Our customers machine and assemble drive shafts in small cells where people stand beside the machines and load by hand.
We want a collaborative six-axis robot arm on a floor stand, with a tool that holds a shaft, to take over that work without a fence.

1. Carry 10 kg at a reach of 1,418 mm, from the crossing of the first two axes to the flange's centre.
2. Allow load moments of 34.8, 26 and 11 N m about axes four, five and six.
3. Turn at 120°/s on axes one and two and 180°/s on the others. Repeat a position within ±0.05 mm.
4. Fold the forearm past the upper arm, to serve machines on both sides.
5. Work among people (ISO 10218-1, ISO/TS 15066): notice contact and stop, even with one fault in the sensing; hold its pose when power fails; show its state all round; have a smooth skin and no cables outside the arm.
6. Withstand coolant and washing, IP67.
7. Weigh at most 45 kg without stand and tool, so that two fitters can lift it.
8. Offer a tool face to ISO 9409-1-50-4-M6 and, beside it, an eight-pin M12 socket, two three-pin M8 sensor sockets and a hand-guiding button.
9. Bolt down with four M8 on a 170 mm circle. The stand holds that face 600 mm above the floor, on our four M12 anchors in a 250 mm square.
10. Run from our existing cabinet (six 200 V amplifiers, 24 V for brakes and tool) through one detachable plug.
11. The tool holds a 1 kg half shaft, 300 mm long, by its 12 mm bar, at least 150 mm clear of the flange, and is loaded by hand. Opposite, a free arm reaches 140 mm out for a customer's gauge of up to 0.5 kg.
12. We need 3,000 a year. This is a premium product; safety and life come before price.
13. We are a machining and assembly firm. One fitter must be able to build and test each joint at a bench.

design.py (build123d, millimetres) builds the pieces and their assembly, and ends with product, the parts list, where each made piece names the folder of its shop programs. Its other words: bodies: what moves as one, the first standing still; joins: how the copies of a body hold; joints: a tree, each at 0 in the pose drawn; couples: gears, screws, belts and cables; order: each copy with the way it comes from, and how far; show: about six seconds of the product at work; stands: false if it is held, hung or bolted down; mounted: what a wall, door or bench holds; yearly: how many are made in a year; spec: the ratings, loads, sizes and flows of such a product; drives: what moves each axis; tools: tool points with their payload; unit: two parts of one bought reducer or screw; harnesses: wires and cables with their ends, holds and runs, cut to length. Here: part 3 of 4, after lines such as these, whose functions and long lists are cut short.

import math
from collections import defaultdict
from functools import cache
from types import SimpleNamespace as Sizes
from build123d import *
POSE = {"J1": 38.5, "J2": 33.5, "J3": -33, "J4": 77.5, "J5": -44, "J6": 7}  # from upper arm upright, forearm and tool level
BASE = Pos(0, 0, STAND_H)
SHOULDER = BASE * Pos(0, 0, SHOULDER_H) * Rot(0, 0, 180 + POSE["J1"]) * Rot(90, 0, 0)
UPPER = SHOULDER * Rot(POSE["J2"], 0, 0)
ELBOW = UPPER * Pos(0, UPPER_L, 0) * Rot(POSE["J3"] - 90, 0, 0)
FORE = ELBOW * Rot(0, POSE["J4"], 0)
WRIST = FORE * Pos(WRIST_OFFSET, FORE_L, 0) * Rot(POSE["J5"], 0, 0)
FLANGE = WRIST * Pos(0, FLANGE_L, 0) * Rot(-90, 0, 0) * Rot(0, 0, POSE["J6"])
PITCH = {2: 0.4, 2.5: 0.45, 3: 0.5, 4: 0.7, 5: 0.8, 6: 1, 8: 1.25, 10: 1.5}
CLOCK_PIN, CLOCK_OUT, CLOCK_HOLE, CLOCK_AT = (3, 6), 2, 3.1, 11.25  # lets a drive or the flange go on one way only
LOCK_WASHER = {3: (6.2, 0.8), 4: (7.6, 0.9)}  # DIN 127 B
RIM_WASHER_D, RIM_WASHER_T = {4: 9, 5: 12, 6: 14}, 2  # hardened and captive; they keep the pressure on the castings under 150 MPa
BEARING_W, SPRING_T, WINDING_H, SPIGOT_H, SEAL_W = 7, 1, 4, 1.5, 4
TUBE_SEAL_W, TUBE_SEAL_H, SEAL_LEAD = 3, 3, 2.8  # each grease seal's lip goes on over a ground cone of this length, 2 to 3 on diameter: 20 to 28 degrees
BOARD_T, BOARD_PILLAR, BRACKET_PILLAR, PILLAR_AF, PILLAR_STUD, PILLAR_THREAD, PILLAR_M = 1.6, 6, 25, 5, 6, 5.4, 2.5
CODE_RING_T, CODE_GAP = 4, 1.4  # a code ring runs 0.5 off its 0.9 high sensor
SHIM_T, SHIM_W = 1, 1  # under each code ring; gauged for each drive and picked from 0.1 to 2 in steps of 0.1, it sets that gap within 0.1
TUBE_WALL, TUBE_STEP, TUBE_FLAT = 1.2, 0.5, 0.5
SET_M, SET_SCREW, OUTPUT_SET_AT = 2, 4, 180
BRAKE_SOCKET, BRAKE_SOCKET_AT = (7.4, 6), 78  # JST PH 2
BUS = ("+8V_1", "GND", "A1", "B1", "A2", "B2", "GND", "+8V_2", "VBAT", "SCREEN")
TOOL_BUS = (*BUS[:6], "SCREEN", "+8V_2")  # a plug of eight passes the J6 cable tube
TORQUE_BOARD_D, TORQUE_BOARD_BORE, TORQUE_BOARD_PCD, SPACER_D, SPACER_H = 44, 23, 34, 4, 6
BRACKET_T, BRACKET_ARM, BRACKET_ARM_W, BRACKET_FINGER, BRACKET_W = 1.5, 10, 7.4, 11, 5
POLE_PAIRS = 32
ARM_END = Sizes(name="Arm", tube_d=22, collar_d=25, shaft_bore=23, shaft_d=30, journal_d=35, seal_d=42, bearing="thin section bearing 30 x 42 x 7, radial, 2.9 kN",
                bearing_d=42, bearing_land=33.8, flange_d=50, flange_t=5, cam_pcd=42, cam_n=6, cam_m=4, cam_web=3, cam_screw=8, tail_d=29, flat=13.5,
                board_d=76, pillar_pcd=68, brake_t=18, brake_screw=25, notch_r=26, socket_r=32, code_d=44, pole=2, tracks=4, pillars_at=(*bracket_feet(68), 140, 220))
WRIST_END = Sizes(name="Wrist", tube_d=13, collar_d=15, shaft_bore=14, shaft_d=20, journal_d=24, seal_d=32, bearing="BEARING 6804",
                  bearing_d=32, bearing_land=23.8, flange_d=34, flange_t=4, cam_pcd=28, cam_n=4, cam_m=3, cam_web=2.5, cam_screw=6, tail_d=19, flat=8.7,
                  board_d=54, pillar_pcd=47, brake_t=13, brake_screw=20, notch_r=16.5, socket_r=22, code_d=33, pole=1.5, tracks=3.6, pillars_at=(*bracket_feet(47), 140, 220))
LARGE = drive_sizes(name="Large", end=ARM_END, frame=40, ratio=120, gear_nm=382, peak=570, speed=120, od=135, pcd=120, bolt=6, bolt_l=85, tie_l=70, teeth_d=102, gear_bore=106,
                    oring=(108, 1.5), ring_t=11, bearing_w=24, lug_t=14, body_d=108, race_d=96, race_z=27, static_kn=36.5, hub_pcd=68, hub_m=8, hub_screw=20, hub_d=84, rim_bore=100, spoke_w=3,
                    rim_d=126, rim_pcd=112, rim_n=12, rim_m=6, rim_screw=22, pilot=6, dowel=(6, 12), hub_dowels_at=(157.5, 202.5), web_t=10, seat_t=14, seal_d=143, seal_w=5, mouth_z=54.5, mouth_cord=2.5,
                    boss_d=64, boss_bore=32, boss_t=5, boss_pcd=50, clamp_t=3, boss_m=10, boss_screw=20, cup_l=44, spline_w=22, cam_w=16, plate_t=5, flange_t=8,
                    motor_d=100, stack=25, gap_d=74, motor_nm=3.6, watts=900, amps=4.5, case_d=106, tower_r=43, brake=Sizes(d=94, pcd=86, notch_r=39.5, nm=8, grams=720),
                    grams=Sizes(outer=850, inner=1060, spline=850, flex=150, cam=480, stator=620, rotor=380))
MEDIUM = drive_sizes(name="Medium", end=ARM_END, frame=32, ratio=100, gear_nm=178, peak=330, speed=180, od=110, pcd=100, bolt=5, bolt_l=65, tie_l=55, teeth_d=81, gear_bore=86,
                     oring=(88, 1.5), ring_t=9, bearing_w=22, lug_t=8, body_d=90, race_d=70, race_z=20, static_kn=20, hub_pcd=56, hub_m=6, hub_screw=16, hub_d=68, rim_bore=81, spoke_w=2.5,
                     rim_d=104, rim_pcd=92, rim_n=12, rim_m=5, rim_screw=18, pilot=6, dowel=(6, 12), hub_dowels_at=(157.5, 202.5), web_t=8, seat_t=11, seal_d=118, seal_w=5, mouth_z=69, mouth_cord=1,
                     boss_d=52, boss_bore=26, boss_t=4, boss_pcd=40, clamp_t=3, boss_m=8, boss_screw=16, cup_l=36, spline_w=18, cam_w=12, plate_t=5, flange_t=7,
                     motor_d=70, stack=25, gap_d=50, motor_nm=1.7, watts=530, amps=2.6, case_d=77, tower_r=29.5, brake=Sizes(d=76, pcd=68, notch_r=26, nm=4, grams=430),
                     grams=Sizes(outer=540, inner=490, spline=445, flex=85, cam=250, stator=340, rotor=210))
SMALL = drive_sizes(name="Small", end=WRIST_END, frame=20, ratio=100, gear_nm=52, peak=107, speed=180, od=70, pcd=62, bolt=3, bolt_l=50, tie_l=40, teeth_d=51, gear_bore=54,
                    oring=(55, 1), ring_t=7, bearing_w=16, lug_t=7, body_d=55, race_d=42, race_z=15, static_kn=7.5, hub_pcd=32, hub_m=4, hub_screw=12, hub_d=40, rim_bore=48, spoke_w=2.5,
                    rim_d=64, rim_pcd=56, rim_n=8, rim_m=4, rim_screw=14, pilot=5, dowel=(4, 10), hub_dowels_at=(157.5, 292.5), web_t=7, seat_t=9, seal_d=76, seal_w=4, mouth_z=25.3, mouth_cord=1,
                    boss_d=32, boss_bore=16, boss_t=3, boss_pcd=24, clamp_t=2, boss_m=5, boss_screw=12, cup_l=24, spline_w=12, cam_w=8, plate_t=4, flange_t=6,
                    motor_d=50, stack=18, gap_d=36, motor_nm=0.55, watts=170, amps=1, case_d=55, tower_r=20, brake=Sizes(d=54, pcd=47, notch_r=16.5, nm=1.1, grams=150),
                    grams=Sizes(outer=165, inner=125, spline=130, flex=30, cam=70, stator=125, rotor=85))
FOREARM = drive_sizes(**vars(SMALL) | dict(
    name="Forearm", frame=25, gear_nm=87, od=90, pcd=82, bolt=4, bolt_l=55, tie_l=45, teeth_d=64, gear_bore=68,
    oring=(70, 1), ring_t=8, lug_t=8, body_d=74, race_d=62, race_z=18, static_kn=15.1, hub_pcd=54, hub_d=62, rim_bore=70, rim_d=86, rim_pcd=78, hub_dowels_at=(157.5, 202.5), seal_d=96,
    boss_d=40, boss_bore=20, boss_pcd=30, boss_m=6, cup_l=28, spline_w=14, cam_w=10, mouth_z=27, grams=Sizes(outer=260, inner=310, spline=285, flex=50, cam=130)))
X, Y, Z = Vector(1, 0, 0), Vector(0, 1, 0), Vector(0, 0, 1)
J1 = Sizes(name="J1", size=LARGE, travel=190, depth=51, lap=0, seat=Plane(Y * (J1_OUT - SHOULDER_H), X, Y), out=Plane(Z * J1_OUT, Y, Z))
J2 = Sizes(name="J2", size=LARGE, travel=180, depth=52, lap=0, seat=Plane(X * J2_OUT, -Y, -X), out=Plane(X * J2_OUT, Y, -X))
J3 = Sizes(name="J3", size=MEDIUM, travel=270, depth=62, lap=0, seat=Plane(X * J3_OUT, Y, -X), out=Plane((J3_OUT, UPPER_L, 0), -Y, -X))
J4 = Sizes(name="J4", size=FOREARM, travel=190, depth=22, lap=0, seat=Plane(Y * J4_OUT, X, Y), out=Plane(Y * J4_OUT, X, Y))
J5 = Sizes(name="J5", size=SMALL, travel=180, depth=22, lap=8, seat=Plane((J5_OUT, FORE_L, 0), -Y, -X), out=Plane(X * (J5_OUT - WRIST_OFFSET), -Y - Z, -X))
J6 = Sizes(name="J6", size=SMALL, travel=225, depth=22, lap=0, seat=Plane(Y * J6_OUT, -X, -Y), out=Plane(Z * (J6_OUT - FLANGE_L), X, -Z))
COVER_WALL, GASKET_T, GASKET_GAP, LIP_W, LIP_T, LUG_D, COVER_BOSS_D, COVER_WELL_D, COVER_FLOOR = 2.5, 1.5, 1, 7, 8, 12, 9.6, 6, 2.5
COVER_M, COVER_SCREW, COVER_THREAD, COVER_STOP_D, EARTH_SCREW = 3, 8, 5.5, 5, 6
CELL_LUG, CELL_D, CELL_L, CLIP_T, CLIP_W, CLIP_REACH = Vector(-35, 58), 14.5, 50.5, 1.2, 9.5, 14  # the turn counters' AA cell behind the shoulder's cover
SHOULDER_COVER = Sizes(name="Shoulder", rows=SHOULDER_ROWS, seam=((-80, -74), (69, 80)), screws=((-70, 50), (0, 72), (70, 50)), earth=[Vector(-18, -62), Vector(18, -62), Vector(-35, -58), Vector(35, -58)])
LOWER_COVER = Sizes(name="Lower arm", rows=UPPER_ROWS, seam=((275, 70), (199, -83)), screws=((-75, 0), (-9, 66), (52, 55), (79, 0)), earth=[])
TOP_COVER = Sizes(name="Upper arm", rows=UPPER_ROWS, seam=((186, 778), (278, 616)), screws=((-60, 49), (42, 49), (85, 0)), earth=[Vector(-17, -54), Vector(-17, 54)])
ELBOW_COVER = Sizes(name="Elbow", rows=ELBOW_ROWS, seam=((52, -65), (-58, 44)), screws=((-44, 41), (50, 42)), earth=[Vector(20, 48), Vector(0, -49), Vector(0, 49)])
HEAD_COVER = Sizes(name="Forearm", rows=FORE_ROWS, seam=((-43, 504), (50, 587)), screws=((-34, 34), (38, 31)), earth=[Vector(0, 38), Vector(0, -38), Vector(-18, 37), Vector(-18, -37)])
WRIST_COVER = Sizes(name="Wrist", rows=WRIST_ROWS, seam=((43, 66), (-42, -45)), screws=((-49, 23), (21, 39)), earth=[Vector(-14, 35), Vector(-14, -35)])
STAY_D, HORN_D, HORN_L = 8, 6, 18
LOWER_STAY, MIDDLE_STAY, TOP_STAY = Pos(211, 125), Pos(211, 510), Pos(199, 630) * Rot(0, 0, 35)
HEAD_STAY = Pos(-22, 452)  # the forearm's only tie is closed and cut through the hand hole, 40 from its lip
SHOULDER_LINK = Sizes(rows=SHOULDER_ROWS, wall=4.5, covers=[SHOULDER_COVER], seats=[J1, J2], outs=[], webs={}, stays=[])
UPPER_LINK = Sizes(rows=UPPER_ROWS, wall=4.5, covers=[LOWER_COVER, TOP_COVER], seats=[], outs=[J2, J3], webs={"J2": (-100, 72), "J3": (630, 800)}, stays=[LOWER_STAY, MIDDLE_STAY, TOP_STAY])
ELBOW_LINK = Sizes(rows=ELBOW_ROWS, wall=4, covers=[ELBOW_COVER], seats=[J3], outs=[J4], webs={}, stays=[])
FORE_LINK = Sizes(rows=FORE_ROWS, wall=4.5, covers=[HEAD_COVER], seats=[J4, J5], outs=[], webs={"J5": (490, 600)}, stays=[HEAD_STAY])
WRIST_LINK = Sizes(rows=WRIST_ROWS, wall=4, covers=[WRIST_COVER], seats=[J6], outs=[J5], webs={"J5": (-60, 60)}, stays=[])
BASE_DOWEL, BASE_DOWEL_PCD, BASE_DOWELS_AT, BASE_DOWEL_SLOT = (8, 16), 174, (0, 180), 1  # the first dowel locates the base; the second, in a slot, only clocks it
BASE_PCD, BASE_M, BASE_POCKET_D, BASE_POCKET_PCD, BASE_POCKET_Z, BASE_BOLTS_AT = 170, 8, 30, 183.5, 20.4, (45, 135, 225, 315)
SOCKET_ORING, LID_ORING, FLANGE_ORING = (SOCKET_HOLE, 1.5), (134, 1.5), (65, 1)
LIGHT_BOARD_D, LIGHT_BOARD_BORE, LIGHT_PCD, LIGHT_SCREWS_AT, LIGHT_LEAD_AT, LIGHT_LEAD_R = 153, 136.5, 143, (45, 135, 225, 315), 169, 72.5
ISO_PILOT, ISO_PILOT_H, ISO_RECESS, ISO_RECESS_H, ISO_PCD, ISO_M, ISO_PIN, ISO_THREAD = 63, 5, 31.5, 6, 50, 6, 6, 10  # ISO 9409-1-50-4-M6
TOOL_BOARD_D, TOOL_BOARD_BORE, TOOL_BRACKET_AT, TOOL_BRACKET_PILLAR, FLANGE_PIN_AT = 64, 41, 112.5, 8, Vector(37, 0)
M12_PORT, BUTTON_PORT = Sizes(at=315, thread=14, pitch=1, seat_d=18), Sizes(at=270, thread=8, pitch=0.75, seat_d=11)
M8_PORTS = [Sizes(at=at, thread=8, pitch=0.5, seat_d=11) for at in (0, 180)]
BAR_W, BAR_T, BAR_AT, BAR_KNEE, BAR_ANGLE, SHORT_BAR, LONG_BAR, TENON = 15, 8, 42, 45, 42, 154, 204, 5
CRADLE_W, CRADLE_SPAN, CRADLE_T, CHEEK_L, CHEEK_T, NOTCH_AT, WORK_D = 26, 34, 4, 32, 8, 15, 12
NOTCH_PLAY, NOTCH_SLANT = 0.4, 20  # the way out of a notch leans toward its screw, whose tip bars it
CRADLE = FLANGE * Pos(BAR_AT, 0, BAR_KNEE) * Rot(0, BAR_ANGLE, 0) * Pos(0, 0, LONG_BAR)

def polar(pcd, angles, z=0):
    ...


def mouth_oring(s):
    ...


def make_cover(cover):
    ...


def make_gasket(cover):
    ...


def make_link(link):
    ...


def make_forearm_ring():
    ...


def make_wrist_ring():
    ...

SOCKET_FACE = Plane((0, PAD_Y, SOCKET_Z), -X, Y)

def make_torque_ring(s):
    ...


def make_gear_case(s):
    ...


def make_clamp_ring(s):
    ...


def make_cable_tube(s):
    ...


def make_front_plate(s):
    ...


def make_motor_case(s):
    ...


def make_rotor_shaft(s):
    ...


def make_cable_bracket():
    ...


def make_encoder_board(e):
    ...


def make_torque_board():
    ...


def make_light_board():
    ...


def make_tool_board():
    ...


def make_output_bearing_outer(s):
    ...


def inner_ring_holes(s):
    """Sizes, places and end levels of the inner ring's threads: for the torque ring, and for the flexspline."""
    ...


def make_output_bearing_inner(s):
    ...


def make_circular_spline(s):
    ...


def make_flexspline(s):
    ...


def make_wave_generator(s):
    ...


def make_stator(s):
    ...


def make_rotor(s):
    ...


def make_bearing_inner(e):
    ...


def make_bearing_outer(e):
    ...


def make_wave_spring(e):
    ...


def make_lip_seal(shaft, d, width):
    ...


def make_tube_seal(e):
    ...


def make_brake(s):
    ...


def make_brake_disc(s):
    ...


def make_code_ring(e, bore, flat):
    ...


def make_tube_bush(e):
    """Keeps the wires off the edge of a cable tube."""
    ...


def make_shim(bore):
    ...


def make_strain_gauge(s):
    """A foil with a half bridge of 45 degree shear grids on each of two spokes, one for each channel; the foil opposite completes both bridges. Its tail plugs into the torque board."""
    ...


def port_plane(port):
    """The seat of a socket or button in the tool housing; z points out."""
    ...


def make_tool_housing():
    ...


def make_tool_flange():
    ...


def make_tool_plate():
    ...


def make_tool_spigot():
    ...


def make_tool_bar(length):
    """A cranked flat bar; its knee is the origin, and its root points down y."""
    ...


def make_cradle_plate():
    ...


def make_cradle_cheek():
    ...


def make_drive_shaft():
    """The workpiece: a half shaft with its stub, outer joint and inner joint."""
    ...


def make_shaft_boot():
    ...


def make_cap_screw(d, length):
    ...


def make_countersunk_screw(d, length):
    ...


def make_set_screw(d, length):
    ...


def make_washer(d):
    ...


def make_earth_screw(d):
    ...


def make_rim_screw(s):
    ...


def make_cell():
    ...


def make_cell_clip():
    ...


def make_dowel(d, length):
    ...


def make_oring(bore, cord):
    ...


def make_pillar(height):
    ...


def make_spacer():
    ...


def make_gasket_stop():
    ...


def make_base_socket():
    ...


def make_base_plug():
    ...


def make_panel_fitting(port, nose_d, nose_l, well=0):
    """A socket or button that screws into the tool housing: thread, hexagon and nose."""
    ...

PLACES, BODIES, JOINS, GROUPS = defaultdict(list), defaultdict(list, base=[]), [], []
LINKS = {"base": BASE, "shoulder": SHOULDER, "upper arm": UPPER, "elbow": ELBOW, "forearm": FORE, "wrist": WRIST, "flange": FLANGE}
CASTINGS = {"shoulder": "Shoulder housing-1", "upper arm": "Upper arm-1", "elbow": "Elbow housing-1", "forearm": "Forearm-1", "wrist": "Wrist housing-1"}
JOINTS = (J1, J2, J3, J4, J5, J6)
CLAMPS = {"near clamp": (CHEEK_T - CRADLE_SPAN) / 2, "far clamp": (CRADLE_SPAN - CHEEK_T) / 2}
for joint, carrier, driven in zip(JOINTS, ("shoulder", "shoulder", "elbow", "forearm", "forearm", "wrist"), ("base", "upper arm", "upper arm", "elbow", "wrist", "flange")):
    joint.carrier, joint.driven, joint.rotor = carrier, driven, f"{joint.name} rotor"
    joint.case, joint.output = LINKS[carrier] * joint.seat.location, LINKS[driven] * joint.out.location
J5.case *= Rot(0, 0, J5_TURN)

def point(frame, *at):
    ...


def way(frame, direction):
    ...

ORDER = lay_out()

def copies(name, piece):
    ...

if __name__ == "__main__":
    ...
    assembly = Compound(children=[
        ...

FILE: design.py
        *copies("Shoulder housing", make_link(SHOULDER_LINK)),  # Shoulder housing
        *copies("Upper arm", make_link(UPPER_LINK)),  # Upper arm
        *copies("Elbow housing", make_link(ELBOW_LINK)),  # Elbow housing
        *copies("Forearm", make_link(FORE_LINK)),  # Forearm
        *copies("Wrist housing", make_link(WRIST_LINK)),  # Wrist housing
        *copies("Forearm ring", make_forearm_ring()),  # Forearm ring
        *copies("Wrist ring", make_wrist_ring()),  # Wrist ring
        *copies("Tool housing", make_tool_housing()),  # Tool housing
        *copies("Tool flange", make_tool_flange()),  # Tool flange
        *copies("Shoulder cover", make_cover(SHOULDER_COVER)),  # Shoulder cover
        *copies("Shoulder gasket", make_gasket(SHOULDER_COVER)),  # Shoulder gasket
        *copies("Lower arm cover", make_cover(LOWER_COVER)),  # Lower arm cover
        *copies("Lower arm gasket", make_gasket(LOWER_COVER)),  # Lower arm gasket
        *copies("Upper arm cover", make_cover(TOP_COVER)),  # Upper arm cover
        *copies("Upper arm gasket", make_gasket(TOP_COVER)),  # Upper arm gasket
        *copies("Elbow cover", make_cover(ELBOW_COVER)),  # Elbow cover
        *copies("Elbow gasket", make_gasket(ELBOW_COVER)),  # Elbow gasket
        *copies("Forearm cover", make_cover(HEAD_COVER)),  # Forearm cover
        *copies("Forearm gasket", make_gasket(HEAD_COVER)),  # Forearm gasket
        *copies("Wrist cover", make_cover(WRIST_COVER)),  # Wrist cover
        *copies("Wrist gasket", make_gasket(WRIST_COVER)),  # Wrist gasket
        *copies("Large motor case", make_motor_case(LARGE)),  # Large motor case
        *copies("Large front plate", make_front_plate(LARGE)),  # Large front plate
        *copies("Large gear case", make_gear_case(LARGE)),  # Large gear case
        *copies("Large torque ring", make_torque_ring(LARGE)),  # Large torque ring
        *copies("Large clamp ring", make_clamp_ring(LARGE)),  # Large clamp ring
        *copies("Large cable tube", make_cable_tube(LARGE)),  # Large cable tube
        *copies("Large circular spline", make_circular_spline(LARGE)),  # Large circular spline
        *copies("Large flexspline", make_flexspline(LARGE)),  # Large flexspline
        *copies("Large wave generator", make_wave_generator(LARGE)),  # Large wave generator
        *copies("Large brake", make_brake(LARGE)),  # Large brake
        *copies("Large brake disc", make_brake_disc(LARGE)),  # Large brake disc
        *copies("Large strain gauge", make_strain_gauge(LARGE)),  # Large strain gauge
        *copies("Large output bearing outer ring", make_output_bearing_outer(LARGE)),  # Large output bearing outer ring
        *copies("Large output bearing inner ring", make_output_bearing_inner(LARGE)),  # Large output bearing inner ring
        *copies("Large motor stator", make_stator(LARGE)),  # Large motor stator
        *copies("Large motor rotor", make_rotor(LARGE)),  # Large motor rotor
        *copies("Large joint seal", make_lip_seal(LARGE.od, LARGE.seal_d, LARGE.seal_w)),  # Large joint seal
        *copies("Large O-ring", make_oring(*LARGE.oring)),  # Large O-ring
        *copies("Medium motor case", make_motor_case(MEDIUM)),  # Medium motor case
        *copies("Medium front plate", make_front_plate(MEDIUM)),  # Medium front plate
        *copies("Medium gear case", make_gear_case(MEDIUM)),  # Medium gear case
        *copies("Medium torque ring", make_torque_ring(MEDIUM)),  # Medium torque ring
        *copies("Medium clamp ring", make_clamp_ring(MEDIUM)),  # Medium clamp ring
        *copies("Medium cable tube", make_cable_tube(MEDIUM)),  # Medium cable tube
        *copies("Medium circular spline", make_circular_spline(MEDIUM)),  # Medium circular spline
        *copies("Medium flexspline", make_flexspline(MEDIUM)),  # Medium flexspline
        *copies("Medium wave generator", make_wave_generator(MEDIUM)),  # Medium wave generator
        *copies("Medium brake", make_brake(MEDIUM)),  # Medium brake
        *copies("Medium brake disc", make_brake_disc(MEDIUM)),  # Medium brake disc
        *copies("Medium strain gauge", make_strain_gauge(MEDIUM)),  # Medium strain gauge
        *copies("Medium output bearing outer ring", make_output_bearing_outer(MEDIUM)),  # Medium output bearing outer ring
        *copies("Medium output bearing inner ring", make_output_bearing_inner(MEDIUM)),  # Medium output bearing inner ring
        *copies("Medium motor stator", make_stator(MEDIUM)),  # Medium motor stator
        *copies("Medium motor rotor", make_rotor(MEDIUM)),  # Medium motor rotor
        *copies("Medium joint seal", make_lip_seal(MEDIUM.od, MEDIUM.seal_d, MEDIUM.seal_w)),  # Medium joint seal
        *copies("Medium O-ring", make_oring(*MEDIUM.oring)),  # Medium O-ring
        *copies("Small motor case", make_motor_case(SMALL)),  # Small motor case
        *copies("Small front plate", make_front_plate(SMALL)),  # Small front plate
        *copies("Small gear case", make_gear_case(SMALL)),  # Small gear case
        *copies("Small torque ring", make_torque_ring(SMALL)),  # Small torque ring
        *copies("Small clamp ring", make_clamp_ring(SMALL)),  # Small clamp ring
        *copies("Small cable tube", make_cable_tube(SMALL)),  # Small cable tube
        *copies("Small circular spline", make_circular_spline(SMALL)),  # Small circular spline
        *copies("Small flexspline", make_flexspline(SMALL)),  # Small flexspline
        *copies("Small wave generator", make_wave_generator(SMALL)),  # Small wave generator
        *copies("Small brake", make_brake(SMALL)),  # Small brake
        *copies("Small brake disc", make_brake_disc(SMALL)),  # Small brake disc
        *copies("Small strain gauge", make_strain_gauge(SMALL)),  # Small strain gauge
        *copies("Small output bearing outer ring", make_output_bearing_outer(SMALL)),  # Small output bearing outer ring
        *copies("Small output bearing inner ring", make_output_bearing_inner(SMALL)),  # Small output bearing inner ring
        *copies("Small motor stator", make_stator(SMALL)),  # Small motor stator
        *copies("Small motor rotor", make_rotor(SMALL)),  # Small motor rotor
        *copies("Small joint seal", make_lip_seal(SMALL.od, SMALL.seal_d, SMALL.seal_w)),  # Small joint seal
        *copies("Small O-ring", make_oring(*SMALL.oring)),  # Small O-ring
        *copies("Forearm motor case", make_motor_case(FOREARM)),  # Forearm motor case
        *copies("Forearm front plate", make_front_plate(FOREARM)),  # Forearm front plate
        *copies("Forearm gear case", make_gear_case(FOREARM)),  # Forearm gear case
        *copies("Forearm torque ring", make_torque_ring(FOREARM)),  # Forearm torque ring
        *copies("Forearm clamp ring", make_clamp_ring(FOREARM)),  # Forearm clamp ring
        *copies("Forearm cable tube", make_cable_tube(FOREARM)),  # Forearm cable tube
        *copies("Forearm circular spline", make_circular_spline(FOREARM)),  # Forearm circular spline
        *copies("Forearm flexspline", make_flexspline(FOREARM)),  # Forearm flexspline
        *copies("Forearm wave generator", make_wave_generator(FOREARM)),  # Forearm wave generator
        *copies("Forearm strain gauge", make_strain_gauge(FOREARM)),  # Forearm strain gauge
        *copies("Forearm output bearing outer ring", make_output_bearing_outer(FOREARM)),  # Forearm output bearing outer ring
        *copies("Forearm output bearing inner ring", make_output_bearing_inner(FOREARM)),  # Forearm output bearing inner ring
        *copies("Forearm joint seal", make_lip_seal(FOREARM.od, FOREARM.seal_d, FOREARM.seal_w)),  # Forearm joint seal
        *copies("Forearm O-ring", make_oring(*FOREARM.oring)),  # Forearm O-ring
        *copies("Arm rotor shaft", make_rotor_shaft(LARGE)),  # Arm rotor shaft
        *copies("Arm bearing inner ring", make_bearing_inner(ARM_END)),  # Arm bearing inner ring
        *copies("Arm bearing outer ring", make_bearing_outer(ARM_END)),  # Arm bearing outer ring
        *copies("Arm wave spring", make_wave_spring(ARM_END)),  # Arm wave spring
        *copies("Arm shaft seal", make_lip_seal(ARM_END.journal_d, ARM_END.seal_d, SEAL_W)),  # Arm shaft seal
        *copies("Arm tube seal", make_tube_seal(ARM_END)),  # Arm tube seal
        *copies("Arm motor code ring", make_code_ring(ARM_END, ARM_END.tail_d - 1, ARM_END.flat)),  # Arm motor code ring
        *copies("Arm output code ring", make_code_ring(ARM_END, ARM_END.tube_d - TUBE_STEP, ARM_END.tube_d / 2 - TUBE_FLAT)),  # Arm output code ring
        *copies("Arm encoder board", make_encoder_board(ARM_END)),  # Arm encoder board
        *copies("Wrist rotor shaft", make_rotor_shaft(SMALL)),  # Wrist rotor shaft
        *copies("Wrist bearing inner ring", make_bearing_inner(WRIST_END)),  # Wrist bearing inner ring
        *copies("Wrist bearing outer ring", make_bearing_outer(WRIST_END)),  # Wrist bearing outer ring
        *copies("Wrist wave spring", make_wave_spring(WRIST_END)),  # Wrist wave spring
        *copies("Wrist shaft seal", make_lip_seal(WRIST_END.journal_d, WRIST_END.seal_d, SEAL_W)),  # Wrist shaft seal
        *copies("Wrist tube seal", make_tube_seal(WRIST_END)),  # Wrist tube seal
        *copies("Wrist motor code ring", make_code_ring(WRIST_END, WRIST_END.tail_d - 1, WRIST_END.flat)),  # Wrist motor code ring
        *copies("Wrist output code ring", make_code_ring(WRIST_END, WRIST_END.tube_d - TUBE_STEP, WRIST_END.tube_d / 2 - TUBE_FLAT)),  # Wrist output code ring
        *copies("Wrist encoder board", make_encoder_board(WRIST_END)),  # Wrist encoder board
        *copies("Torque board", make_torque_board()),  # Torque board
        *copies("Light board", make_light_board()),  # Light board
        *copies("Tool board", make_tool_board()),  # Tool board
        *copies("Cable bracket", make_cable_bracket()),  # Cable bracket
        *copies("Base socket", make_base_socket()),  # Base socket
        *copies("Base plug", make_base_plug()),  # Base plug
        *copies("Tool plate", make_tool_plate()),  # Tool plate
        *copies("Tool spigot", make_tool_spigot()),  # Tool spigot
        *copies("Cradle plate", make_cradle_plate()),  # Cradle plate
        *copies("Cradle cheek", make_cradle_cheek()),  # Cradle cheek
        *copies("Drive shaft", make_drive_shaft()),  # Drive shaft
        *copies("Spacer", make_spacer()),  # Spacer
        *copies("Short tool bar", make_tool_bar(SHORT_BAR)),  # Short tool bar
        *copies("Long tool bar", make_tool_bar(LONG_BAR)),  # Long tool bar
        *copies("Drive shaft boot", make_shaft_boot()),  # Drive shaft boot
        *copies("Tool socket", make_panel_fitting(M12_PORT, 12, 9)),  # Tool socket
        *copies("Sensor socket", make_panel_fitting(M8_PORTS[0], 7.6, 12, 6)),  # Sensor socket
        *copies("Guide button", make_panel_fitting(BUTTON_PORT, 6, 4.5)),  # Guide button
        *copies("Board pillar", make_pillar(BOARD_PILLAR)),  # Board pillar
        *copies("Bracket pillar", make_pillar(BRACKET_PILLAR)),  # Bracket pillar
        *copies("Arm tube bush", make_tube_bush(ARM_END)),  # Arm tube bush
        *copies("Arm motor shim", make_shim(ARM_END.tail_d - 1)),  # Arm motor shim
        *copies("Arm output shim", make_shim(ARM_END.tube_d - TUBE_STEP)),  # Arm output shim
        *copies("Wrist tube bush", make_tube_bush(WRIST_END)),  # Wrist tube bush
        *copies("Wrist motor shim", make_shim(WRIST_END.tail_d - 1)),  # Wrist motor shim
        *copies("Wrist output shim", make_shim(WRIST_END.tube_d - TUBE_STEP)),  # Wrist output shim
        *copies("Short bracket pillar", make_pillar(TOOL_BRACKET_PILLAR)),  # Short bracket pillar
        *copies("Backup cell", make_cell()),  # Backup cell
        *copies("Cell clip", make_cell_clip()),  # Cell clip
        *copies("Washer M6", make_washer(ISO_M)),  # Washer M6
        *copies("Washer M8", make_washer(BASE_M)),  # Washer M8
        *copies("Set screw M2x4", make_set_screw(SET_M, SET_SCREW)),  # Set screw M2x4
        *copies("Earth screw M3x6", make_earth_screw(COVER_M)),  # Earth screw M3x6
        *copies("Earth screw M4x6", make_earth_screw(4)),  # Earth screw M4x6
        *copies("Rim screw M4x14", make_rim_screw(SMALL)),  # Rim screw M4x14
        *copies("Rim screw M5x18", make_rim_screw(MEDIUM)),  # Rim screw M5x18
        *copies("Rim screw M6x22", make_rim_screw(LARGE)),  # Rim screw M6x22
        *copies("O-ring 34x1.5", make_oring(*SOCKET_ORING)),  # O-ring 34x1.5
        *copies("O-ring 134x1.5", make_oring(*LID_ORING)),  # O-ring 134x1.5
        *copies("O-ring 65x1", make_oring(*FLANGE_ORING)),  # O-ring 65x1
        *copies("O-ring 131x2.5", make_oring(*mouth_oring(LARGE))),  # O-ring 131x2.5
        *copies("O-ring 108.5x1", make_oring(*mouth_oring(MEDIUM))),  # O-ring 108.5x1
        *copies("O-ring 88.5x1", make_oring(*mouth_oring(FOREARM))),  # O-ring 88.5x1
        *copies("O-ring 68.5x1", make_oring(*mouth_oring(SMALL))),  # O-ring 68.5x1
        *copies("Gasket stop", make_gasket_stop()),  # Gasket stop
        *copies("Countersunk screw M3x6", make_countersunk_screw(3, 6)),  # Countersunk screw M3x6
        *copies("Countersunk screw M3x10", make_countersunk_screw(3, 10)),  # Countersunk screw M3x10
        *copies("Dowel 3x6", make_dowel(*CLOCK_PIN)),  # Dowel 3x6
        *copies("Dowel 4x10", make_dowel(*SMALL.dowel)),  # Dowel 4x10
        *copies("Dowel 6x10", make_dowel(6, 10)),  # Dowel 6x10
        *copies("Dowel 6x12", make_dowel(*LARGE.dowel)),  # Dowel 6x12
        *copies("Dowel 8x16", make_dowel(*BASE_DOWEL)),  # Dowel 8x16
        *copies("Screw M2x12", make_cap_screw(2, 12)),  # Screw M2x12
        *copies("Screw M2.5x6", make_cap_screw(2.5, 6)),  # Screw M2.5x6
        *copies("Screw M2.5x20", make_cap_screw(2.5, 20)),  # Screw M2.5x20
        *copies("Screw M2.5x25", make_cap_screw(2.5, 25)),  # Screw M2.5x25
        *copies("Screw M3x6", make_cap_screw(3, 6)),  # Screw M3x6
        *copies("Screw M3x8", make_cap_screw(3, 8)),  # Screw M3x8
        *copies("Screw M3x40", make_cap_screw(3, 40)),  # Screw M3x40
        *copies("Screw M3x50", make_cap_screw(3, 50)),  # Screw M3x50
        *copies("Screw M4x8", make_cap_screw(4, 8)),  # Screw M4x8
        *copies("Screw M4x12", make_cap_screw(4, 12)),  # Screw M4x12
        *copies("Screw M4x45", make_cap_screw(4, 45)),  # Screw M4x45
        *copies("Screw M4x55", make_cap_screw(4, 55)),  # Screw M4x55
        *copies("Screw M5x12", make_cap_screw(5, 12)),  # Screw M5x12
        *copies("Screw M5x55", make_cap_screw(5, 55)),  # Screw M5x55
        *copies("Screw M5x65", make_cap_screw(5, 65)),  # Screw M5x65
        *copies("Screw M6x12", make_cap_screw(6, 12)),  # Screw M6x12
        *copies("Screw M6x16", make_cap_screw(6, 16)),  # Screw M6x16
        *copies("Screw M6x70", make_cap_screw(6, 70)),  # Screw M6x70
        *copies("Screw M6x85", make_cap_screw(6, 85)),  # Screw M6x85
        *copies("Screw M8x16", make_cap_screw(8, 16)),  # Screw M8x16
        *copies("Screw M8x20", make_cap_screw(8, 20)),  # Screw M8x20
        *copies("Screw M8x40", make_cap_screw(8, 40)),  # Screw M8x40
        *copies("Screw M10x20", make_cap_screw(10, 20)),  # Screw M10x20
    ])


# ================================================================ product
def made(name, material, finish):
    return {name: {"folder": name.lower().replace(" ", "_"), "material": material, "finish": finish}}


def bought(what, material, finish, grams, **more):
    return {"bought": what, "material": material, "finish": finish, "grams": grams, **more}


def threads(d, places, z0, z1, male=False, pitch=None):
    return [{"male": male, "d": d, "pitch": pitch or PITCH[d], "from": [at.X, at.Y, z0], "to": [at.X, at.Y, z1]} for at in places]


def drive_pieces(s):
    gear = f"strain wave reducer, high-torque cup set {s.frame}, {s.ratio} to 1, {s.gear_nm} N m, hollow wave generator"
    bearing = f"crossed roller output bearing {s.boss_bore} x {s.od} x {s.bearing_w}, pitch circle {s.race_d}, static {s.static_kn} kN, sealed, both rings bolted"
    return {**made(f"{s.name} motor case", "aluminium 6061-T6", "aluminium"), **made(f"{s.name} front plate", "aluminium 6061-T6", "aluminium"),
            **made(f"{s.name} gear case", "aluminium 6061-T6", "dark grey anodised"), **made(f"{s.name} torque ring", "alloy steel 42CrMo4", "blackened steel"),
            **made(f"{s.name} clamp ring", "steel C45", "blackened steel"), **made(f"{s.name} cable tube", "steel C45", "steel"),
            f"{s.name} circular spline": bought(gear, "ductile iron", "nickel", s.grams.spline),
            f"{s.name} flexspline": bought(gear, "alloy steel", "bright steel", s.grams.flex),
            f"{s.name} wave generator": bought(gear, "bearing steel", "bright steel", s.grams.cam),
            f"{s.name} output bearing outer ring": bought(bearing, "bearing steel", "nickel", s.grams.outer),
            f"{s.name} output bearing inner ring": bought(bearing, "bearing steel", "bright steel", s.grams.inner, threads=[t for holes in inner_ring_holes(s) for t in threads(*holes)]),
            f"{s.name} strain gauge": bought(f"foil strain gauge, two shear half bridges 1 kOhm, 6-way tail, for frame {s.frame}", "polyimide", "#c8801e plastic", s.frame / 1000, flexible=True),
            f"{s.name} joint seal": bought(f"rotary shaft seal {s.od} x {s.seal_d} x {s.seal_w}, nbr", "rubber", "black rubber", s.od // 14),
            f"{s.name} O-ring": {"bought": "ORING %gx%g" % s.oring}}


def motor_pieces(s):
    motor = f"frameless torque motor {s.motor_d} x {s.stack}, {s.motor_nm} N m, {s.watts} W, 200 V, {s.amps} A"
    e = s.end
    brake = f"spring-applied brake {s.brake.nm} N m, 24 V, hollow, bore {e.tail_d}, {s.brake.d} x {e.brake_t}"
    return {f"{s.name} motor stator": bought(motor, "laminated silicon steel, potted copper", "copper", s.grams.stator),
            f"{s.name} motor rotor": bought(motor, "steel ring with neodymium magnets", "nickel", s.grams.rotor),
            f"{s.name} brake": bought(brake, "steel", "blackened steel", s.brake.grams, threads=threads(PILLAR_M, polar(e.pillar_pcd, e.pillars_at), e.brake_t, e.brake_t - PILLAR_STUD - 1)),
            f"{s.name} brake disc": bought(brake, "steel", "grey steel", s.brake.grams // 16)}


def code_ring(e, bore, flat):
    thread = {"male": False, "d": SET_M, "pitch": PITCH[SET_M], "from": [e.code_d / 2, 0, CODE_RING_T / 2], "to": [flat, 0, CODE_RING_T / 2]}
    return bought(f"magnetic nonius code ring {e.code_d}, {POLE_PAIRS} pairs of {e.pole} mm poles, bore {bore} with a flat, tapped for a set screw", "steel", "blackened steel", (e.code_d ** 2 - bore ** 2) // 45, threads=[thread])


def shim(bore):
    return bought(f"shim ring {bore} x {bore + 2 * SHIM_W} x {SHIM_T}, picked from 0.1 to 2 thick", "stainless steel", "stainless steel", round(bore / 39, 1))


def end_pieces(e):
    rings = {f"{e.name} bearing {ring} ring": {"bought": e.bearing} if e is WRIST_END else bought(e.bearing, "bearing steel", "bright steel", grams) for ring, grams in (("inner", 9), ("outer", 17))}
    return {**made(f"{e.name} rotor shaft", "steel C45", "steel"), **made(f"{e.name} encoder board", "FR4", "green"), **rings,
            f"{e.name} motor code ring": code_ring(e, e.tail_d - 1, e.flat), f"{e.name} output code ring": code_ring(e, e.tube_d - TUBE_STEP, e.tube_d / 2 - TUBE_FLAT),
            f"{e.name} motor shim": shim(e.tail_d - 1), f"{e.name} output shim": shim(e.tube_d - TUBE_STEP),
            f"{e.name} wave spring": bought(f"wave washer for a {e.bearing_d} bearing seat, 2.5 free", "spring steel", "blackened steel", 1),
            f"{e.name} shaft seal": bought(f"rotary shaft seal {e.journal_d} x {e.seal_d} x {SEAL_W}, fkm", "rubber", "black rubber", 2),
            f"{e.name} tube bush": bought(f"open cable bushing for a {e.tube_d} mm tube", "nylon", "black plastic", e.tube_d / 80),
            f"{e.name} tube seal": bought(f"rotary shaft seal {e.collar_d} x {e.collar_d + 2 * TUBE_SEAL_H} x {TUBE_SEAL_W}, fkm", "rubber", "black rubber", 1)}


def fitting(what, port, grams):
    return bought(f"{what}, screw-in M{port.thread} x {port.pitch} with its sealing ring", "nickel-plated brass", "nickel", grams, threads=threads(port.thread, [Vector()], 0, -5.5, True, port.pitch))


def pillar(height):
    return bought(f"hexagon standoff M{PILLAR_M} x {height}, male and female", "brass", "nickel", round(height * 0.17, 1),
                  threads=threads(PILLAR_M, [Vector()], 0, -PILLAR_STUD, True) + threads(PILLAR_M, [Vector()], height, height - PILLAR_THREAD))


WHITE, GREEN = "#eeeeea", "#8fcda2"
CONNECTOR, WORKPIECE = "circular connector, shell 22, 55 pins, 500 V, 7.5 A, IP67, bayonet", "half shaft with two constant-velocity joints"
STANDARDS = {"Screw": "ISO4762", "Countersunk": "ISO10642", "Set screw": "ISO4026", "Dowel": "ISO2338", "Washer": "ISO7089", "O-ring": "ORING"}
PIECES = {
    **made("Base", "aluminium A356", "black paint"), **made("Base lid", "galvanised steel DX51D", "zinc steel"), **made("Light band", "PC", "#a9d9b6 plastic"),
    **{k: v for name in ("Shoulder housing", "Upper arm", "Elbow housing", "Forearm", "Wrist housing") for k, v in made(name, "aluminium A356", f"{WHITE} paint").items()},
    **{k: v for name in PLACES if name.endswith(" cover") for k, v in made(name, "PC-ABS", f"{WHITE} plastic").items()},
    **{k: v for name in PLACES if name.endswith(" gasket") for k, v in made(name, "foam", "grey rubber").items()},  # closed-cell EPDM
    **made("Forearm ring", "PC-ABS", f"{GREEN} plastic"), **made("Wrist ring", "PC-ABS", f"{GREEN} plastic"),
    **made("Tool housing", "aluminium 6061-T6", "black anodised"), **made("Tool flange", "aluminium 6061-T6", "black anodised"),
    **made("Cable bracket", "galvanised steel DX51D", "zinc steel"), **made("Torque board", "FR4", "green"), **made("Light board", "FR4", "green"), **made("Tool board", "FR4", "green"),
    **{k: v for name in ("Floor plate", "Stand post", "Head plate", "Stand plate") for k, v in made(name, "mild steel S235", f"{WHITE} paint").items()},
    **{k: v for name in ("Tool plate", "Short tool bar", "Long tool bar", "Cradle plate", "Cradle cheek") for k, v in made(name, "alloy steel 42CrMo4", "blackened steel").items()},
    **drive_pieces(LARGE), **drive_pieces(MEDIUM), **drive_pieces(FOREARM), **drive_pieces(SMALL), **made("Tool spigot", "steel C45", "blackened steel"),
    **motor_pieces(LARGE), **motor_pieces(MEDIUM), **motor_pieces(SMALL), **end_pieces(ARM_END), **end_pieces(WRIST_END),
    **{name: {"bought": f"{standard} {name.split()[-1]}"} for name in PLACES for kind, standard in STANDARDS.items() if name.startswith(kind)},
    "Board pillar": pillar(BOARD_PILLAR), "Bracket pillar": pillar(BRACKET_PILLAR), "Short bracket pillar": pillar(TOOL_BRACKET_PILLAR),
    **{f"Earth screw M{d}x{EARTH_SCREW}": bought(f"socket head screw M{d} x {EARTH_SCREW} with captive spring lock washer, DIN 6900-3", "steel", "zinc steel", d ** 3 / 36,
                                                threads=threads(d, [Vector()], -washer, -EARTH_SCREW, True)) for d, (_, washer) in LOCK_WASHER.items()},
    **{f"Rim screw M{s.rim_m}x{s.rim_screw}": bought(f"socket head screw M{s.rim_m} x {s.rim_screw}, class 12.9, with captive hardened washer {RIM_WASHER_D[s.rim_m]} x {RIM_WASHER_T}", "steel", "blackened steel",
                                                    round(s.rim_m ** 3 / 22, 1), threads=threads(s.rim_m, [Vector()], -RIM_WASHER_T, -s.rim_screw, True)) for s in (SMALL, MEDIUM, LARGE)},
    "Backup cell": bought("primary cell ER14505, 3.6 V, 2.6 Ah, with a 125 mA fuse under its sleeve, lead and plug", "steel", "blue plastic", 18),
    "Cell clip": bought(f"P-clip {CELL_D} mm, band {CLIP_W} wide, nylon, M3", "nylon", "black plastic", 1),
    "Spacer": bought(f"spacer sleeve M2, {SPACER_D} x {SPACER_H}", "brass", "nickel", 0.4),
    "Gasket stop": bought(f"spacer ring M{COVER_M}, {COVER_STOP_D} x {GASKET_GAP}", "stainless steel", "stainless steel", 0.1),
    "Base socket": bought(CONNECTOR, "aluminium", "nickel", 45), "Base plug": bought(CONNECTOR, "aluminium", "black plastic", 80),
    "Tool socket": fitting("circular connector M12 A, 8 pins, panel, 30 V, 2 A, with cap", M12_PORT, 16),  # IEC 61076-2-101
    "Sensor socket": fitting("circular connector M8 A, 3 pins, panel, 60 V, 3 A", M8_PORTS[0], 6),  # IEC 61076-2-104
    "Guide button": fitting("sealed push button M8, 24 V, 0.2 A", BUTTON_PORT, 4),
    "Drive shaft": bought(WORKPIECE, "steel", "bright steel", 900, prop=True), "Drive shaft boot": bought(WORKPIECE, "rubber", "black rubber", 40, prop=True),
}


def axis_of(j, number):
    """A joint as the controller counts it, from the link nearer the base."""
    on, moves = list(LINKS)[number:number + 2]
    direction = {"J1": Y, "J4": Y, "J6": Z}.get(j.name, X)
    return {"name": j.name, "type": "hinge", "on": on, "moves": moves, "at": point(j.case, 0, 0, j.size.race_z), "axis": way(LINKS[moves], direction),
            "range": [-j.travel - POSE[j.name], j.travel - POSE[j.name]]}


AXES = [axis_of(j, k) for k, j in enumerate(JOINTS)]
ROTORS = [{"name": j.rotor, "type": "hinge", "on": j.carrier, "moves": j.rotor, "at": point(j.case, 0, 0, j.size.z_front + BEARING_W / 2), "axis": axis["axis"]} for j, axis in zip(JOINTS, AXES)]
CRADLE_JOINTS = [*({"name": clamp, "type": "screw", "on": "flange", "moves": clamp, "at": point(CRADLE, 0, y, CRADLE_T + CHEEK_L), "axis": way(CRADLE, Z), "pitch": PITCH[4], "range": [0, 17 * 360], "comes_out": True}
                   for clamp, y in CLAMPS.items()),
                 {"name": "unload", "type": "slide", "on": "flange", "moves": "workpiece", "at": point(CRADLE, 0, 0, CRADLE_T + NOTCH_AT), "axis": way(CRADLE * Rot(0, NOTCH_SLANT, 0), -X), "range": [0, 30],
                  "loose": True, "after": dict.fromkeys(CLAMPS, 1080)}]

# ================================================================ wiring
# The controller stands in a cabinet of its own; all of this comes from it through the base's connector, and each rail is fused there.
#   Motors    six servo amplifiers, 200 V: U, V and W to each stator; 4.5 A at J1 and J2, 2.6 A at J3, 1 A in the wrist,
#             with peaks limited to 7.5, 6.3 and 2.5 A
#   Earth     AWG18 from casting to casting, past the couplings, 0.06 ohm to the wrist, and from each casting to its stators; every wire has a ring and a screw of its own
#   Brakes    24 V from four safe outputs: one each for J1 to J3, 0.5 A, and one for J4 to J6, 0.75 A; springs close them when it is off
#   Sensors   two channels, each with its own 8 V, 0.5 A, and its own screened RS-485 pair from board to board, which the tool board ends with 120 ohms.
#             The boards send in fixed time slots at 6 Mbit/s: every 125 us the six rotor angles on channel 1 and the six output angles on channel 2,
#             and every 500 us the six torques on both. The controller stops the arm when the channels disagree or one falls silent.
#   Backup    a 3.6 V cell in the shoulder keeps the six turn counters going while the arm is off or unplugged; it has a fuse in its sleeve,
#             and 1 kOhm and two diodes at its socket let 3.6 mA into a short and nothing back
#   Tool      24 V, 1 A, from an isolated supply, fused again on the tool board, to the M12 and the two M8 sockets; optocouplers part their inputs
#             and outputs from the sensors' circuit. The guide button is an input of that board
#   Stop      the button on the tablet's holder cuts the amplifiers' supply and the brake outputs, on two channels
# Each motor's lead is twisted from the last tie to its plug. In the trunk the fine-stranded wires lie loose, so that each twists by itself in the cable tubes;
# wherever a data pair runs with them, it is screened.
# The pair of the wrist's brakes is spliced in the bundle at J4 and J5, and one wire enters each contact
HARNESSES, OWNER, SOCKET_PINS = [], {}, {}
BUNDLE_D = {"J1": 7.8, "J2": 6.2, "J3": 6.2, "J4": 5.5, "J5": 4.9, "J6": 3.3, "bus": 3.8}
BRAID_T, SCREENED_PAIR_D, SCREEN_PAST_TIE = 0.3, 1.25, 4
# The base socket's insert 22-55, numbered row by row: phases and earth on one side, all low voltage on the other, and sealing plugs in the cavities between.
CONTACT_PITCH, CONTACT_ROWS, EMPTY_CONTACTS = 3.3, (3, 6, 7, 8, 7, 8, 7, 6, 3), range(20, 35)
CONTACTS = [Vector(k - (count - 1) / 2, (row - len(CONTACT_ROWS) // 2) * math.sin(math.radians(60))) * CONTACT_PITCH for row, count in enumerate(CONTACT_ROWS) for k in range(count)]
OUTLET = BASE * SOCKET_FACE.location

# Each run's free length, by the hold or end that it leads to; a second run to the same hold, by both its ends.
FREE_LENGTHS = {"J1 front": 85, "J2 rear": 235, "J2 front": 245, "lower stay": 120, "middle stay": 390, "bus stay": 135, "J3 torque link": 115, "arm motors socket": 60,
                "wrist motors socket": 60, "24 V socket": 60, "J2 motor": 80, "J2 brake": 55, "J2 encoder": 90, "J1 torque": 70, "J2 torque": 70, "J1 torque link": 50,
                "J2 torque link": 50, "J1 motor": 80, "J1 brake": 70, "J1 encoder": 70, "lamp socket": 80, "arm motors plug": 55,
                "wrist motors plug": 55, "24 V plug": 55, "J3 front": 65, "J3 rear": 225, "elbow motors socket": 45, "elbow 24 V socket": 54, "J3 motor": 120, "J3 brake": 80, "J3 encoder": 90,
                "J3 torque": 65, "J4 front": 65, "J4 rear": 190, "head stay": 255, "forearm motors socket": 35, "forearm 24 V socket": 33,
                "J5 encoder link": 78, "J4 encoder link": 40, "J4 motor": 95, "J4 brake": 65, "J4 encoder": 75, "J4 torque": 70, "J5 rear": 64,
                "J6 rear": 185, "J6 front": 190, "screens' end": SCREEN_PAST_TIE, "tool bus": 30, "tool supply": 29, "J5 motor": 50, "J5 brake": 38, "J5 encoder": 75, "J6 motor": 50, "J6 brake": 37,
                "J6 encoder": 75, "J5 torque": 50, "lamp seal": 50, "lamp": 29, "cell plug": 70, "J2 encoder link": 120, "J4 torque link": 95,
                "J6 encoder link": 34, "J6 torque link": 33, "Tool socket lead": 50, "Sensor lead 1": 45, "Sensor lead 2": 16, "Button lead": 39, "Robot cable": 790,
                "Earth lead": 820, "shoulder earth in": 70, "shoulder earth out": 80, "upper arm earth in": 105, "upper arm earth out": 125, "elbow earth in": 75, "elbow earth out": 140,
                "forearm earth in": 95, "forearm earth out": 39, "wrist earth in": 75, "J1 earth": 72, "J2 earth": 92, "J3 earth": 92, "J4 earth": 80, "J5 earth": 33, "J6 earth": 75,
                ("elbow 24 V plug", "J4 front"): 68, ("forearm 24 V plug", "J5 rear"): 56}


def harness(name):
    HARNESSES.append({"name": name, "after": "Base socket-1", "ends": {}, "holds": {}, "runs": [], "wires": [], "cables": []})
    return HARNESSES[-1]


def run(loom, start, end, *stretches, **cover):
    """A run with its free length; each stretch is a frame and the points in it that the fitter leads the wires through."""
    for name in (start, end):
        OWNER[name] = loom
        loom["ends" if name in ENDS else "holds"][name] = (ENDS | HOLDS)[name]
    loom["runs"].append({"via": [start, FREE_LENGTHS.get((start, end), FREE_LENGTHS[end]), *(point(frame, *at) for frame, *points in stretches for at in points), end], **cover})


def wire(net, start, end, size, amps):
    """One that leaves its harness takes the next contact of a coupling."""
    loom = OWNER[start.split(".")[0]]
    if loom is OWNER[end.split(".")[0]]:
        return loom["wires"].append([net, start, end, size, amps])
    coupling = next(c for c in COUPLINGS if c.looms[0] is loom and net.startswith(c.nets))
    coupling.taken.append(net)
    wire(net, start, f"{coupling.name} socket.{len(coupling.taken)}", size, amps)
    wire(net, f"{coupling.name} plug.{len(coupling.taken)}", end, size, amps)


def contact():
    """The next free contact of the base's socket."""
    number, at = [(str(k), at) for k, at in enumerate(CONTACTS, 1) if k not in EMPTY_CONTACTS][len(SOCKET_PINS)]
    SOCKET_PINS[number] = point(OUTLET, *(at - Z * 4))
    return number


def chain(net, size, amps, *pins, shared=False):
    """A wire from the base's socket, looped on from pin to pin; a shared current falls off along it."""
    for k, (start, end) in enumerate(zip((f"socket.{contact()}", *pins), pins)):
        wire(net, start, end, size, round(amps * (1 - shared * k / len(pins)), 2))


def bus_hop(start, end, amps, screened=True, stripped=None):
    """Both channels from one board to the next. SCREEN is the drain of the pairs' screens; the two shortest leads are only twisted, and pass it on.
    stripped: where the screens end, if the bare pairs go on from there to the plug."""
    cores, colours = defaultdict(list), dict(zip(BUS, ("red", "blue", "yellow", "grey", "white", "green", "blue", "pink", "violet", "black")))
    plugs = [TOOL_BUS if name.startswith("tool") else BUS for name in (start, end)]
    for k, net in enumerate(min(plugs, key=len)):
        if start == "socket" and net == "VBAT":
            continue
        first, second = (str(plug.index(net, k) + 1) for plug in plugs)
        first = contact() if start == "socket" else first
        if net[0] in "AB" and screened:
            cores[net[1]].append([net, first, second, colours[net], 0.05])
            if stripped:
                wire(net, f"{stripped}.{second}", f"{end}.{second}", f"AWG30 PTFE flex {colours[net]}", 0.05)
        else:
            wire(net, f"{start}.{first}", f"{end}.{second}", f"AWG28 PTFE flex {colours[net]}", amps if net[0] in "+G" else 0.05 * (net[0] in "AB"))
    OWNER[start]["cables"] += [{"kind": "2x0.05 screened twisted pair, PTFE flex robot cable", "d": SCREENED_PAIR_D, "from": start, "to": stripped or end, "cores": pair} for pair in cores.values()]


def bracket_tie(bracket, bundle, on_top=False):
    # Cloth tape round the bundle keeps it off the bracket's tumbled edges; the tape isn't drawn
    off = BRACKET_T + bundle / 2 + 0.1 if on_top else -bundle / 2 - 0.1
    return {"tie": bracket.copy, "at": point(bracket.frame, *(bracket.finger + Z * bracket.side * off)), "along": way(bracket.frame, X)}


def stay_tie(body, place, bundle, side=-1, along=0.7):
    frame = LINKS[body] * place
    return {"tie": CASTINGS[body], "at": point(frame, side * (STAY_D + bundle + 0.2) / 2, along * HORN_L, 0), "along": way(frame, Y)}


def lead_of(copy, port):
    seat = FLANGE * port_plane(port).location
    return {"on": copy, "by": "lead", "at": point(seat, 0, 0, -5.5), "out": way(seat, -Z), "row": way(seat, Y), "pitch": 1}


def through(j):
    """The way through a drive's cable tube, from the output's side to the rear, with the bend to each tie."""
    front = [(0, 0, -10)] if j.size is SMALL else [(0.5 * j.front_bracket.finger.X, 0, -19.5), (2, 0, -12)]
    rear = [(2, 0, j.size.z_tie - 10), (0.55 * j.rear_bracket.finger.X, 0, j.size.z_tie - 4.5)] if j is not J1 else []
    return (j.output, *front, (0, 0, 0)), (j.case, (0, 0, j.size.z_end), *rear)


def back(stretches):
    return [(frame, *points[::-1]) for frame, *points in stretches[::-1]]


def round_pillar(bracket, side):
    """The way of a branch that leaves the bundle behind its tie."""
    x, _, z = bracket.finger + X * 0.6 * BRACKET_FINGER - Z * bracket.side * 4
    return (x + 5, 2 * side, z), (x + 9, BRACKET_ARM * side, z), (x + 3, (BRACKET_ARM + 9) * side, z)


# The arm's wiring parts in the upper arm, in the elbow and behind the forearm's cover. The plugs of the lower and the elbow harness pass the tubes of J1 to J3,
# and those of the tool board that of J6. The forearm and the wrist harness are pinned and tested in the J4 and the J5 drive on the bench, and are changed with them.
# At each parting the motor phases have Micro-Fit housings to themselves; the brakes' and the tool's 24 V cross in a Nano-Fit, which mates with none of them.
PHASES, LOW_VOLTAGE = tuple(j.name for j in JOINTS), ("BK", "+24V", "0V")
ELBOW_PARTING, FOREARM_PARTING = Pos(5, 52, 0) * Rot(0, 0, -90) * Rot(0, 90, 0), Pos(-4, 498, 15) * Rot(30, 0, 0)
LOWER, MIDDLE, FOREARM_LOOM, WRIST_LOOM, LAMP_LEAD = map(harness, ("Lower harness", "Elbow harness", "Forearm harness", "Wrist harness", "Lamp lead"))
COUPLINGS = [Sizes(name="arm motors", by="Micro-Fit 2x4", looms=(LOWER, MIDDLE), nets=("J3", "J4"), body="upper arm", place=Pos(205, 585, 14)),
             Sizes(name="wrist motors", by="Micro-Fit 2x3", looms=(LOWER, MIDDLE), nets=("J5", "J6"), body="upper arm", place=Pos(205, 585, 0)),
             Sizes(name="24 V", by="Nano-Fit 2x3", looms=(LOWER, MIDDLE), nets=LOW_VOLTAGE, body="upper arm", place=Pos(205, 585, -14)),
             Sizes(name="lamp", by="JST SM 2", looms=(LOWER, LAMP_LEAD), nets="LAMP", body="shoulder", place=Pos(-54, -50, -18) * Rot(0, 0, 165)),
             Sizes(name="elbow motors", by="Micro-Fit 2x5", looms=(MIDDLE, FOREARM_LOOM), nets=PHASES, body="elbow", place=ELBOW_PARTING),
             Sizes(name="elbow 24 V", by="Nano-Fit 2x2", looms=(MIDDLE, FOREARM_LOOM), nets=LOW_VOLTAGE, body="elbow", place=ELBOW_PARTING * Pos(21, 0, 0)),
             Sizes(name="forearm motors", by="Micro-Fit 2x3", looms=(FOREARM_LOOM, WRIST_LOOM), nets=PHASES, body="forearm", place=FOREARM_PARTING),
             Sizes(name="forearm 24 V", by="Nano-Fit 2x2", looms=(FOREARM_LOOM, WRIST_LOOM), nets=LOW_VOLTAGE, body="forearm", place=FOREARM_PARTING * Pos(-18, 0, 0))]

ENDS = {"socket": {"on": "Base socket-1", "by": "lead", "at": point(OUTLET, 0, 0, -4), "out": way(OUTLET, -Z), "pins": SOCKET_PINS},  # crimp contacts
        "lamp": {"board": "Light board-1", "ref": "J1", "out": way(J1.case, Z), "after": "Light board-1"},
        "cell": {"on": "Backup cell-1", "by": "lead", "at": point(PLACES["Backup cell"][0], 0, 0, CELL_L / 2), "out": way(SHOULDER_COVER.frame, X), "row": way(SHOULDER_COVER.frame, Y), "pitch": 1},
        "cell plug": {"board": J1.encoder, "ref": "J3"},
        "tool bus": {"board": "Tool board-1", "ref": "J1"}, "tool bus link": {"board": "Tool board-1", "ref": "J2"}, "tool supply": {"board": "Tool board-1", "ref": "J7"}}
HOLDS = {"lower stay": stay_tie("upper arm", LOWER_STAY, BUNDLE_D["J2"] + 2 * BRAID_T), "middle stay": stay_tie("upper arm", MIDDLE_STAY, BUNDLE_D["J2"] + 2 * BRAID_T),
         "top stay": stay_tie("upper arm", TOP_STAY, BUNDLE_D["J4"]), "bus stay": stay_tie("upper arm", TOP_STAY, BUNDLE_D["bus"], 1, 0.45),
         "head stay": stay_tie("forearm", HEAD_STAY, BUNDLE_D["J4"] + BRAID_T, 1),
         "lamp seal": {"by": "glue", "on": "Shoulder housing-1", "at": point(J1.case, *polar(2 * LIGHT_LEAD_R - 2, [LIGHT_LEAD_AT], LARGE.z_mount + LARGE.seat_t + 1)[0]),
                       "along": way(J1.case, Z), "after": "Shoulder housing-1"}}  # potted where it passes the shoulder's floor, before the drives go in
for j, before in zip(JOINTS, (J1, *JOINTS)):
    s, e, n = j.size, j.size.end, j.name
    ENDS[f"{n} motor"] = {"on": j.stator, "by": "Micro-Fit 1x4", "at": point(j.case, -s.tower_r, 0, s.z_sockets), "out": way(j.case, Z), "row": way(j.case, Y), "keyed": "label sleeve"}
    ENDS[f"{n} brake"] = {"on": j.brake, "by": "JST PH 2", "at": point(j.case, *polar(2 * e.socket_r, [BRAKE_SOCKET_AT], s.z_sockets)[0]), "out": way(j.case, Z),
                          "row": way(j.case, Y.rotate(Axis.Z, BRAKE_SOCKET_AT)), "keyed": "label sleeve"}
    for name, board in (("encoder", j.encoder), ("torque", j.sensor)):  # the link leads to the next drive
        ENDS[f"{n} {name}"], ENDS[f"{n} {name} link"] = ({"board": board, "ref": ref, "keyed": "both sockets are wired alike"} for ref in ("J1", "J2"))
    if j is not J1:
        HOLDS[f"{n} rear"] = bracket_tie(j.rear_bracket, BUNDLE_D[before.name if j in (J2, J6) else n])
    if j is not J5:
        HOLDS[f"{n} front"] = bracket_tie(j.front_bracket, BUNDLE_D[n], j is J6)
# The earth wires that end under each cover, in the order of its lugs, with the angle at which each ring points.
for cover, rings in ((SHOULDER_COVER, {"shoulder earth in": 80, "shoulder earth out": 115, "J1 earth": 55, "J2 earth": 135}), (TOP_COVER, {"upper arm earth in": 20, "upper arm earth out": 0}),
                     (ELBOW_COVER, {"elbow earth in": -40, "elbow earth out": 10, "J3 earth": -25}),
                     (HEAD_COVER, {"forearm earth in": 205, "forearm earth out": 155, "J4 earth": 220, "J5 earth": 140}), (WRIST_COVER, {"wrist earth in": 0, "J6 earth": 0})):
    for (name, angle), stud, at in zip(rings.items(), cover.studs, cover.earth):
        ENDS[name] = {"on": stud, "by": f"ring M{COVER_M}", "at": point(cover.frame, *at), "out": way(cover.frame, X.rotate(Axis.Z, angle)), "row": way(cover.frame, Z)}
for c in COUPLINGS:
    c.taken, frame = [], LINKS[c.body] * c.place
    for half, other, loom, side in (("socket", "plug", c.looms[1], -1), ("plug", "socket", c.looms[0], 1)):
        ENDS[f"{c.name} {half}"] = {"by": c.by, "mates": f"{loom['name']}.{c.name} {other}", "body": c.body, "at": point(frame, 0, 0, 0), "out": way(frame, Y * side), "row": way(frame, X)}
for name in ("elbow motors plug", "J4 torque", "forearm motors plug", "J5 encoder", "J5 motor"):  # too wide for the wrist's tubes
    ENDS[name]["fitted_in_place"] = True
for name in ("J4 rear", "J4 motor", "J4 brake", "J4 encoder", "J4 encoder link"):  # on the bench, before the drive goes into the forearm
    (ENDS | HOLDS)[name]["after"] = J4.rear_bracket.screw
for name in ("J4 front", "J4 torque", "J4 torque link"):  # before the elbow goes on
    (ENDS | HOLDS)[name]["after"] = J4.front_bracket.screw
HOLDS["head stay"]["after"] = J4.front_bracket.screw  # before the J5 drive goes in
ENDS["screens' end"] = {"by": "strip", "body": "flange", "at": point(Pos(HOLDS["J6 front"]["at"]), *Vector(HOLDS["J6 front"]["along"]) * SCREEN_PAST_TIE), "along": HOLDS["J6 front"]["along"]}
ENDS["J5 torque link"]["after"] = ENDS["J5 torque"]["after"] = J5.sensor

run(LOWER, "socket", "J1 front", (BASE, (0, 76, 26), (0, 60, 15)))
run(LOWER, "J1 front", "J2 rear", *through(J1), (SHOULDER, (-5, -38, 0)))
run(LOWER, "J2 rear", "J2 front", *back(through(J2)))
run(LOWER, "J2 front", "lower stay")
run(LOWER, "lower stay", "middle stay", cover="braid")
run(LOWER, "middle stay", "bus stay", (UPPER, (207, 548, 5), (218, 575, 6), (217, 612, 0)))
run(LOWER, "bus stay", "J3 torque link", (UPPER, (186, 680, 10), (174, 718, 11)))
for c in COUPLINGS[:3]:
    run(LOWER, "middle stay", f"{c.name} socket")
    run(MIDDLE, "top stay", f"{c.name} plug")
run(MIDDLE, "top stay", "J3 front")
run(MIDDLE, "J3 front", "J3 rear", *through(J3))
run(MIDDLE, "J3 rear", "elbow motors socket", (ELBOW, (-24, 46, 0)))
run(MIDDLE, "J3 rear", "elbow 24 V socket", (ELBOW, (-24, 46, -4), (-16, 52, -17)))
run(FOREARM_LOOM, "elbow motors plug", "J4 front", (ELBOW, (36, 55, 0), (41, 64, 0), (35, 73, 0)))
run(FOREARM_LOOM, "elbow 24 V plug", "J4 front", (ELBOW, (32, 55, -19), (39, 64, -11), (35, 72, -2)))
run(FOREARM_LOOM, "J4 front", "J4 rear", *through(J4))
run(FOREARM_LOOM, "J4 rear", "head stay", (FORE, (29, 237, 0), (32, 255, 0), (12, 340, 0), (-13, 430, 0)), cover="braid")
run(FOREARM_LOOM, "head stay", "forearm motors socket")
run(FOREARM_LOOM, "head stay", "forearm 24 V socket")
run(FOREARM_LOOM, "head stay", "J5 encoder link", (FORE, (-17, 482, -2), (-25, 500, 0), (-27, 514, 8)))
run(FOREARM_LOOM, "J4 rear", "J4 encoder link", (J4.case, (5, -6, FOREARM.z_tie - 1), (5, -16, FOREARM.z_tie - 3)))
run(WRIST_LOOM, "forearm motors plug", "J5 rear", (FORE, (-10, 516, 27), (-21, 528, 32), (-26, 538, 28)))
run(WRIST_LOOM, "forearm 24 V plug", "J5 rear", (FORE, (-25, 517, 24), (-29, 530, 28), (-28, 538, 25)))
run(WRIST_LOOM, "J5 rear", "J6 rear", *back(through(J5)), (WRIST, (-27, -11, 0)))
run(WRIST_LOOM, "J6 rear", "J6 front", *back(through(J6)), (J6.front_bracket.frame, (1, 0, -24), (7, 0, -16.5)))
run(WRIST_LOOM, "J6 front", "screens' end")
run(WRIST_LOOM, "screens' end", "tool bus", (J6.front_bracket.frame, (28, 2.5, -15), (24, 6.5, -14.3), (19, 14, -14.5)), cover="twisted")
run(WRIST_LOOM, "J6 front", "tool supply", (J6.front_bracket.frame, (27, -2.5, -15), (24, -6.5, -14.3), (20, -13, -14.5)))
for j in JOINTS[1:]:
    r, z, n, loom = j.size.end.socket_r, j.size.z_tie - 6, j.name, OWNER[f"{j.name} rear"]
    if j in (J3, J4):
        run(loom, f"{n} rear", f"{n} motor", (j.case, *round_pillar(j.rear_bracket, 1), (0, 0.7 * r, z + 2), (-0.6 * r, 0.4 * r, z + 2)), cover="twisted")
        run(loom, f"{n} rear", f"{n} brake", (j.case, *round_pillar(j.rear_bracket, 1), (0.5 * r, r, z - 4)))
    else:
        run(loom, f"{n} rear", f"{n} motor", (j.case, (0, 7, z + 4), (-0.6 * r, 3, z + 2)), cover="twisted")
        run(loom, f"{n} rear", f"{n} brake", (j.case, (0.3 * r, 0.4 * r, z)))
    run(loom, f"{n} rear", f"{n} encoder", (j.case, *round_pillar(j.rear_bracket, -1), (0.2 * r, -r - 2, z - 1)))
for j in JOINTS[:4]:
    run(OWNER[f"{j.name} front"], f"{j.name} front", f"{j.name} torque", (j.output, *round_pillar(j.front_bracket, -1), (17, -16, -24)))
for j in (J1, J2):
    run(LOWER, f"{j.name} front", f"{j.name} torque link", (j.output, (10, 8, -23), (-6, 11, -23)))
run(WRIST_LOOM, "J6 rear", "J5 torque", (WRIST, (-6, -15, -5), (-7, -10, -15), (-18, -5, -18)))
run(LOWER, "J2 rear", "J1 motor", (SHOULDER, (-12, -12, 6), (-32, -14, 3)), cover="twisted")
run(LOWER, "J2 rear", "J1 brake", (SHOULDER, (-5, -15, -10), (2, -26, -27)))
run(LOWER, "J2 rear", "J1 encoder", (SHOULDER, (-5, -15, 10), (-6, -26, 28)))
run(LOWER, "J2 rear", "lamp socket", (SHOULDER, (-12, -13, -8), (-36, -13, -16)))
run(LAMP_LEAD, "lamp plug", "lamp seal")
run(LAMP_LEAD, "lamp seal", "lamp")
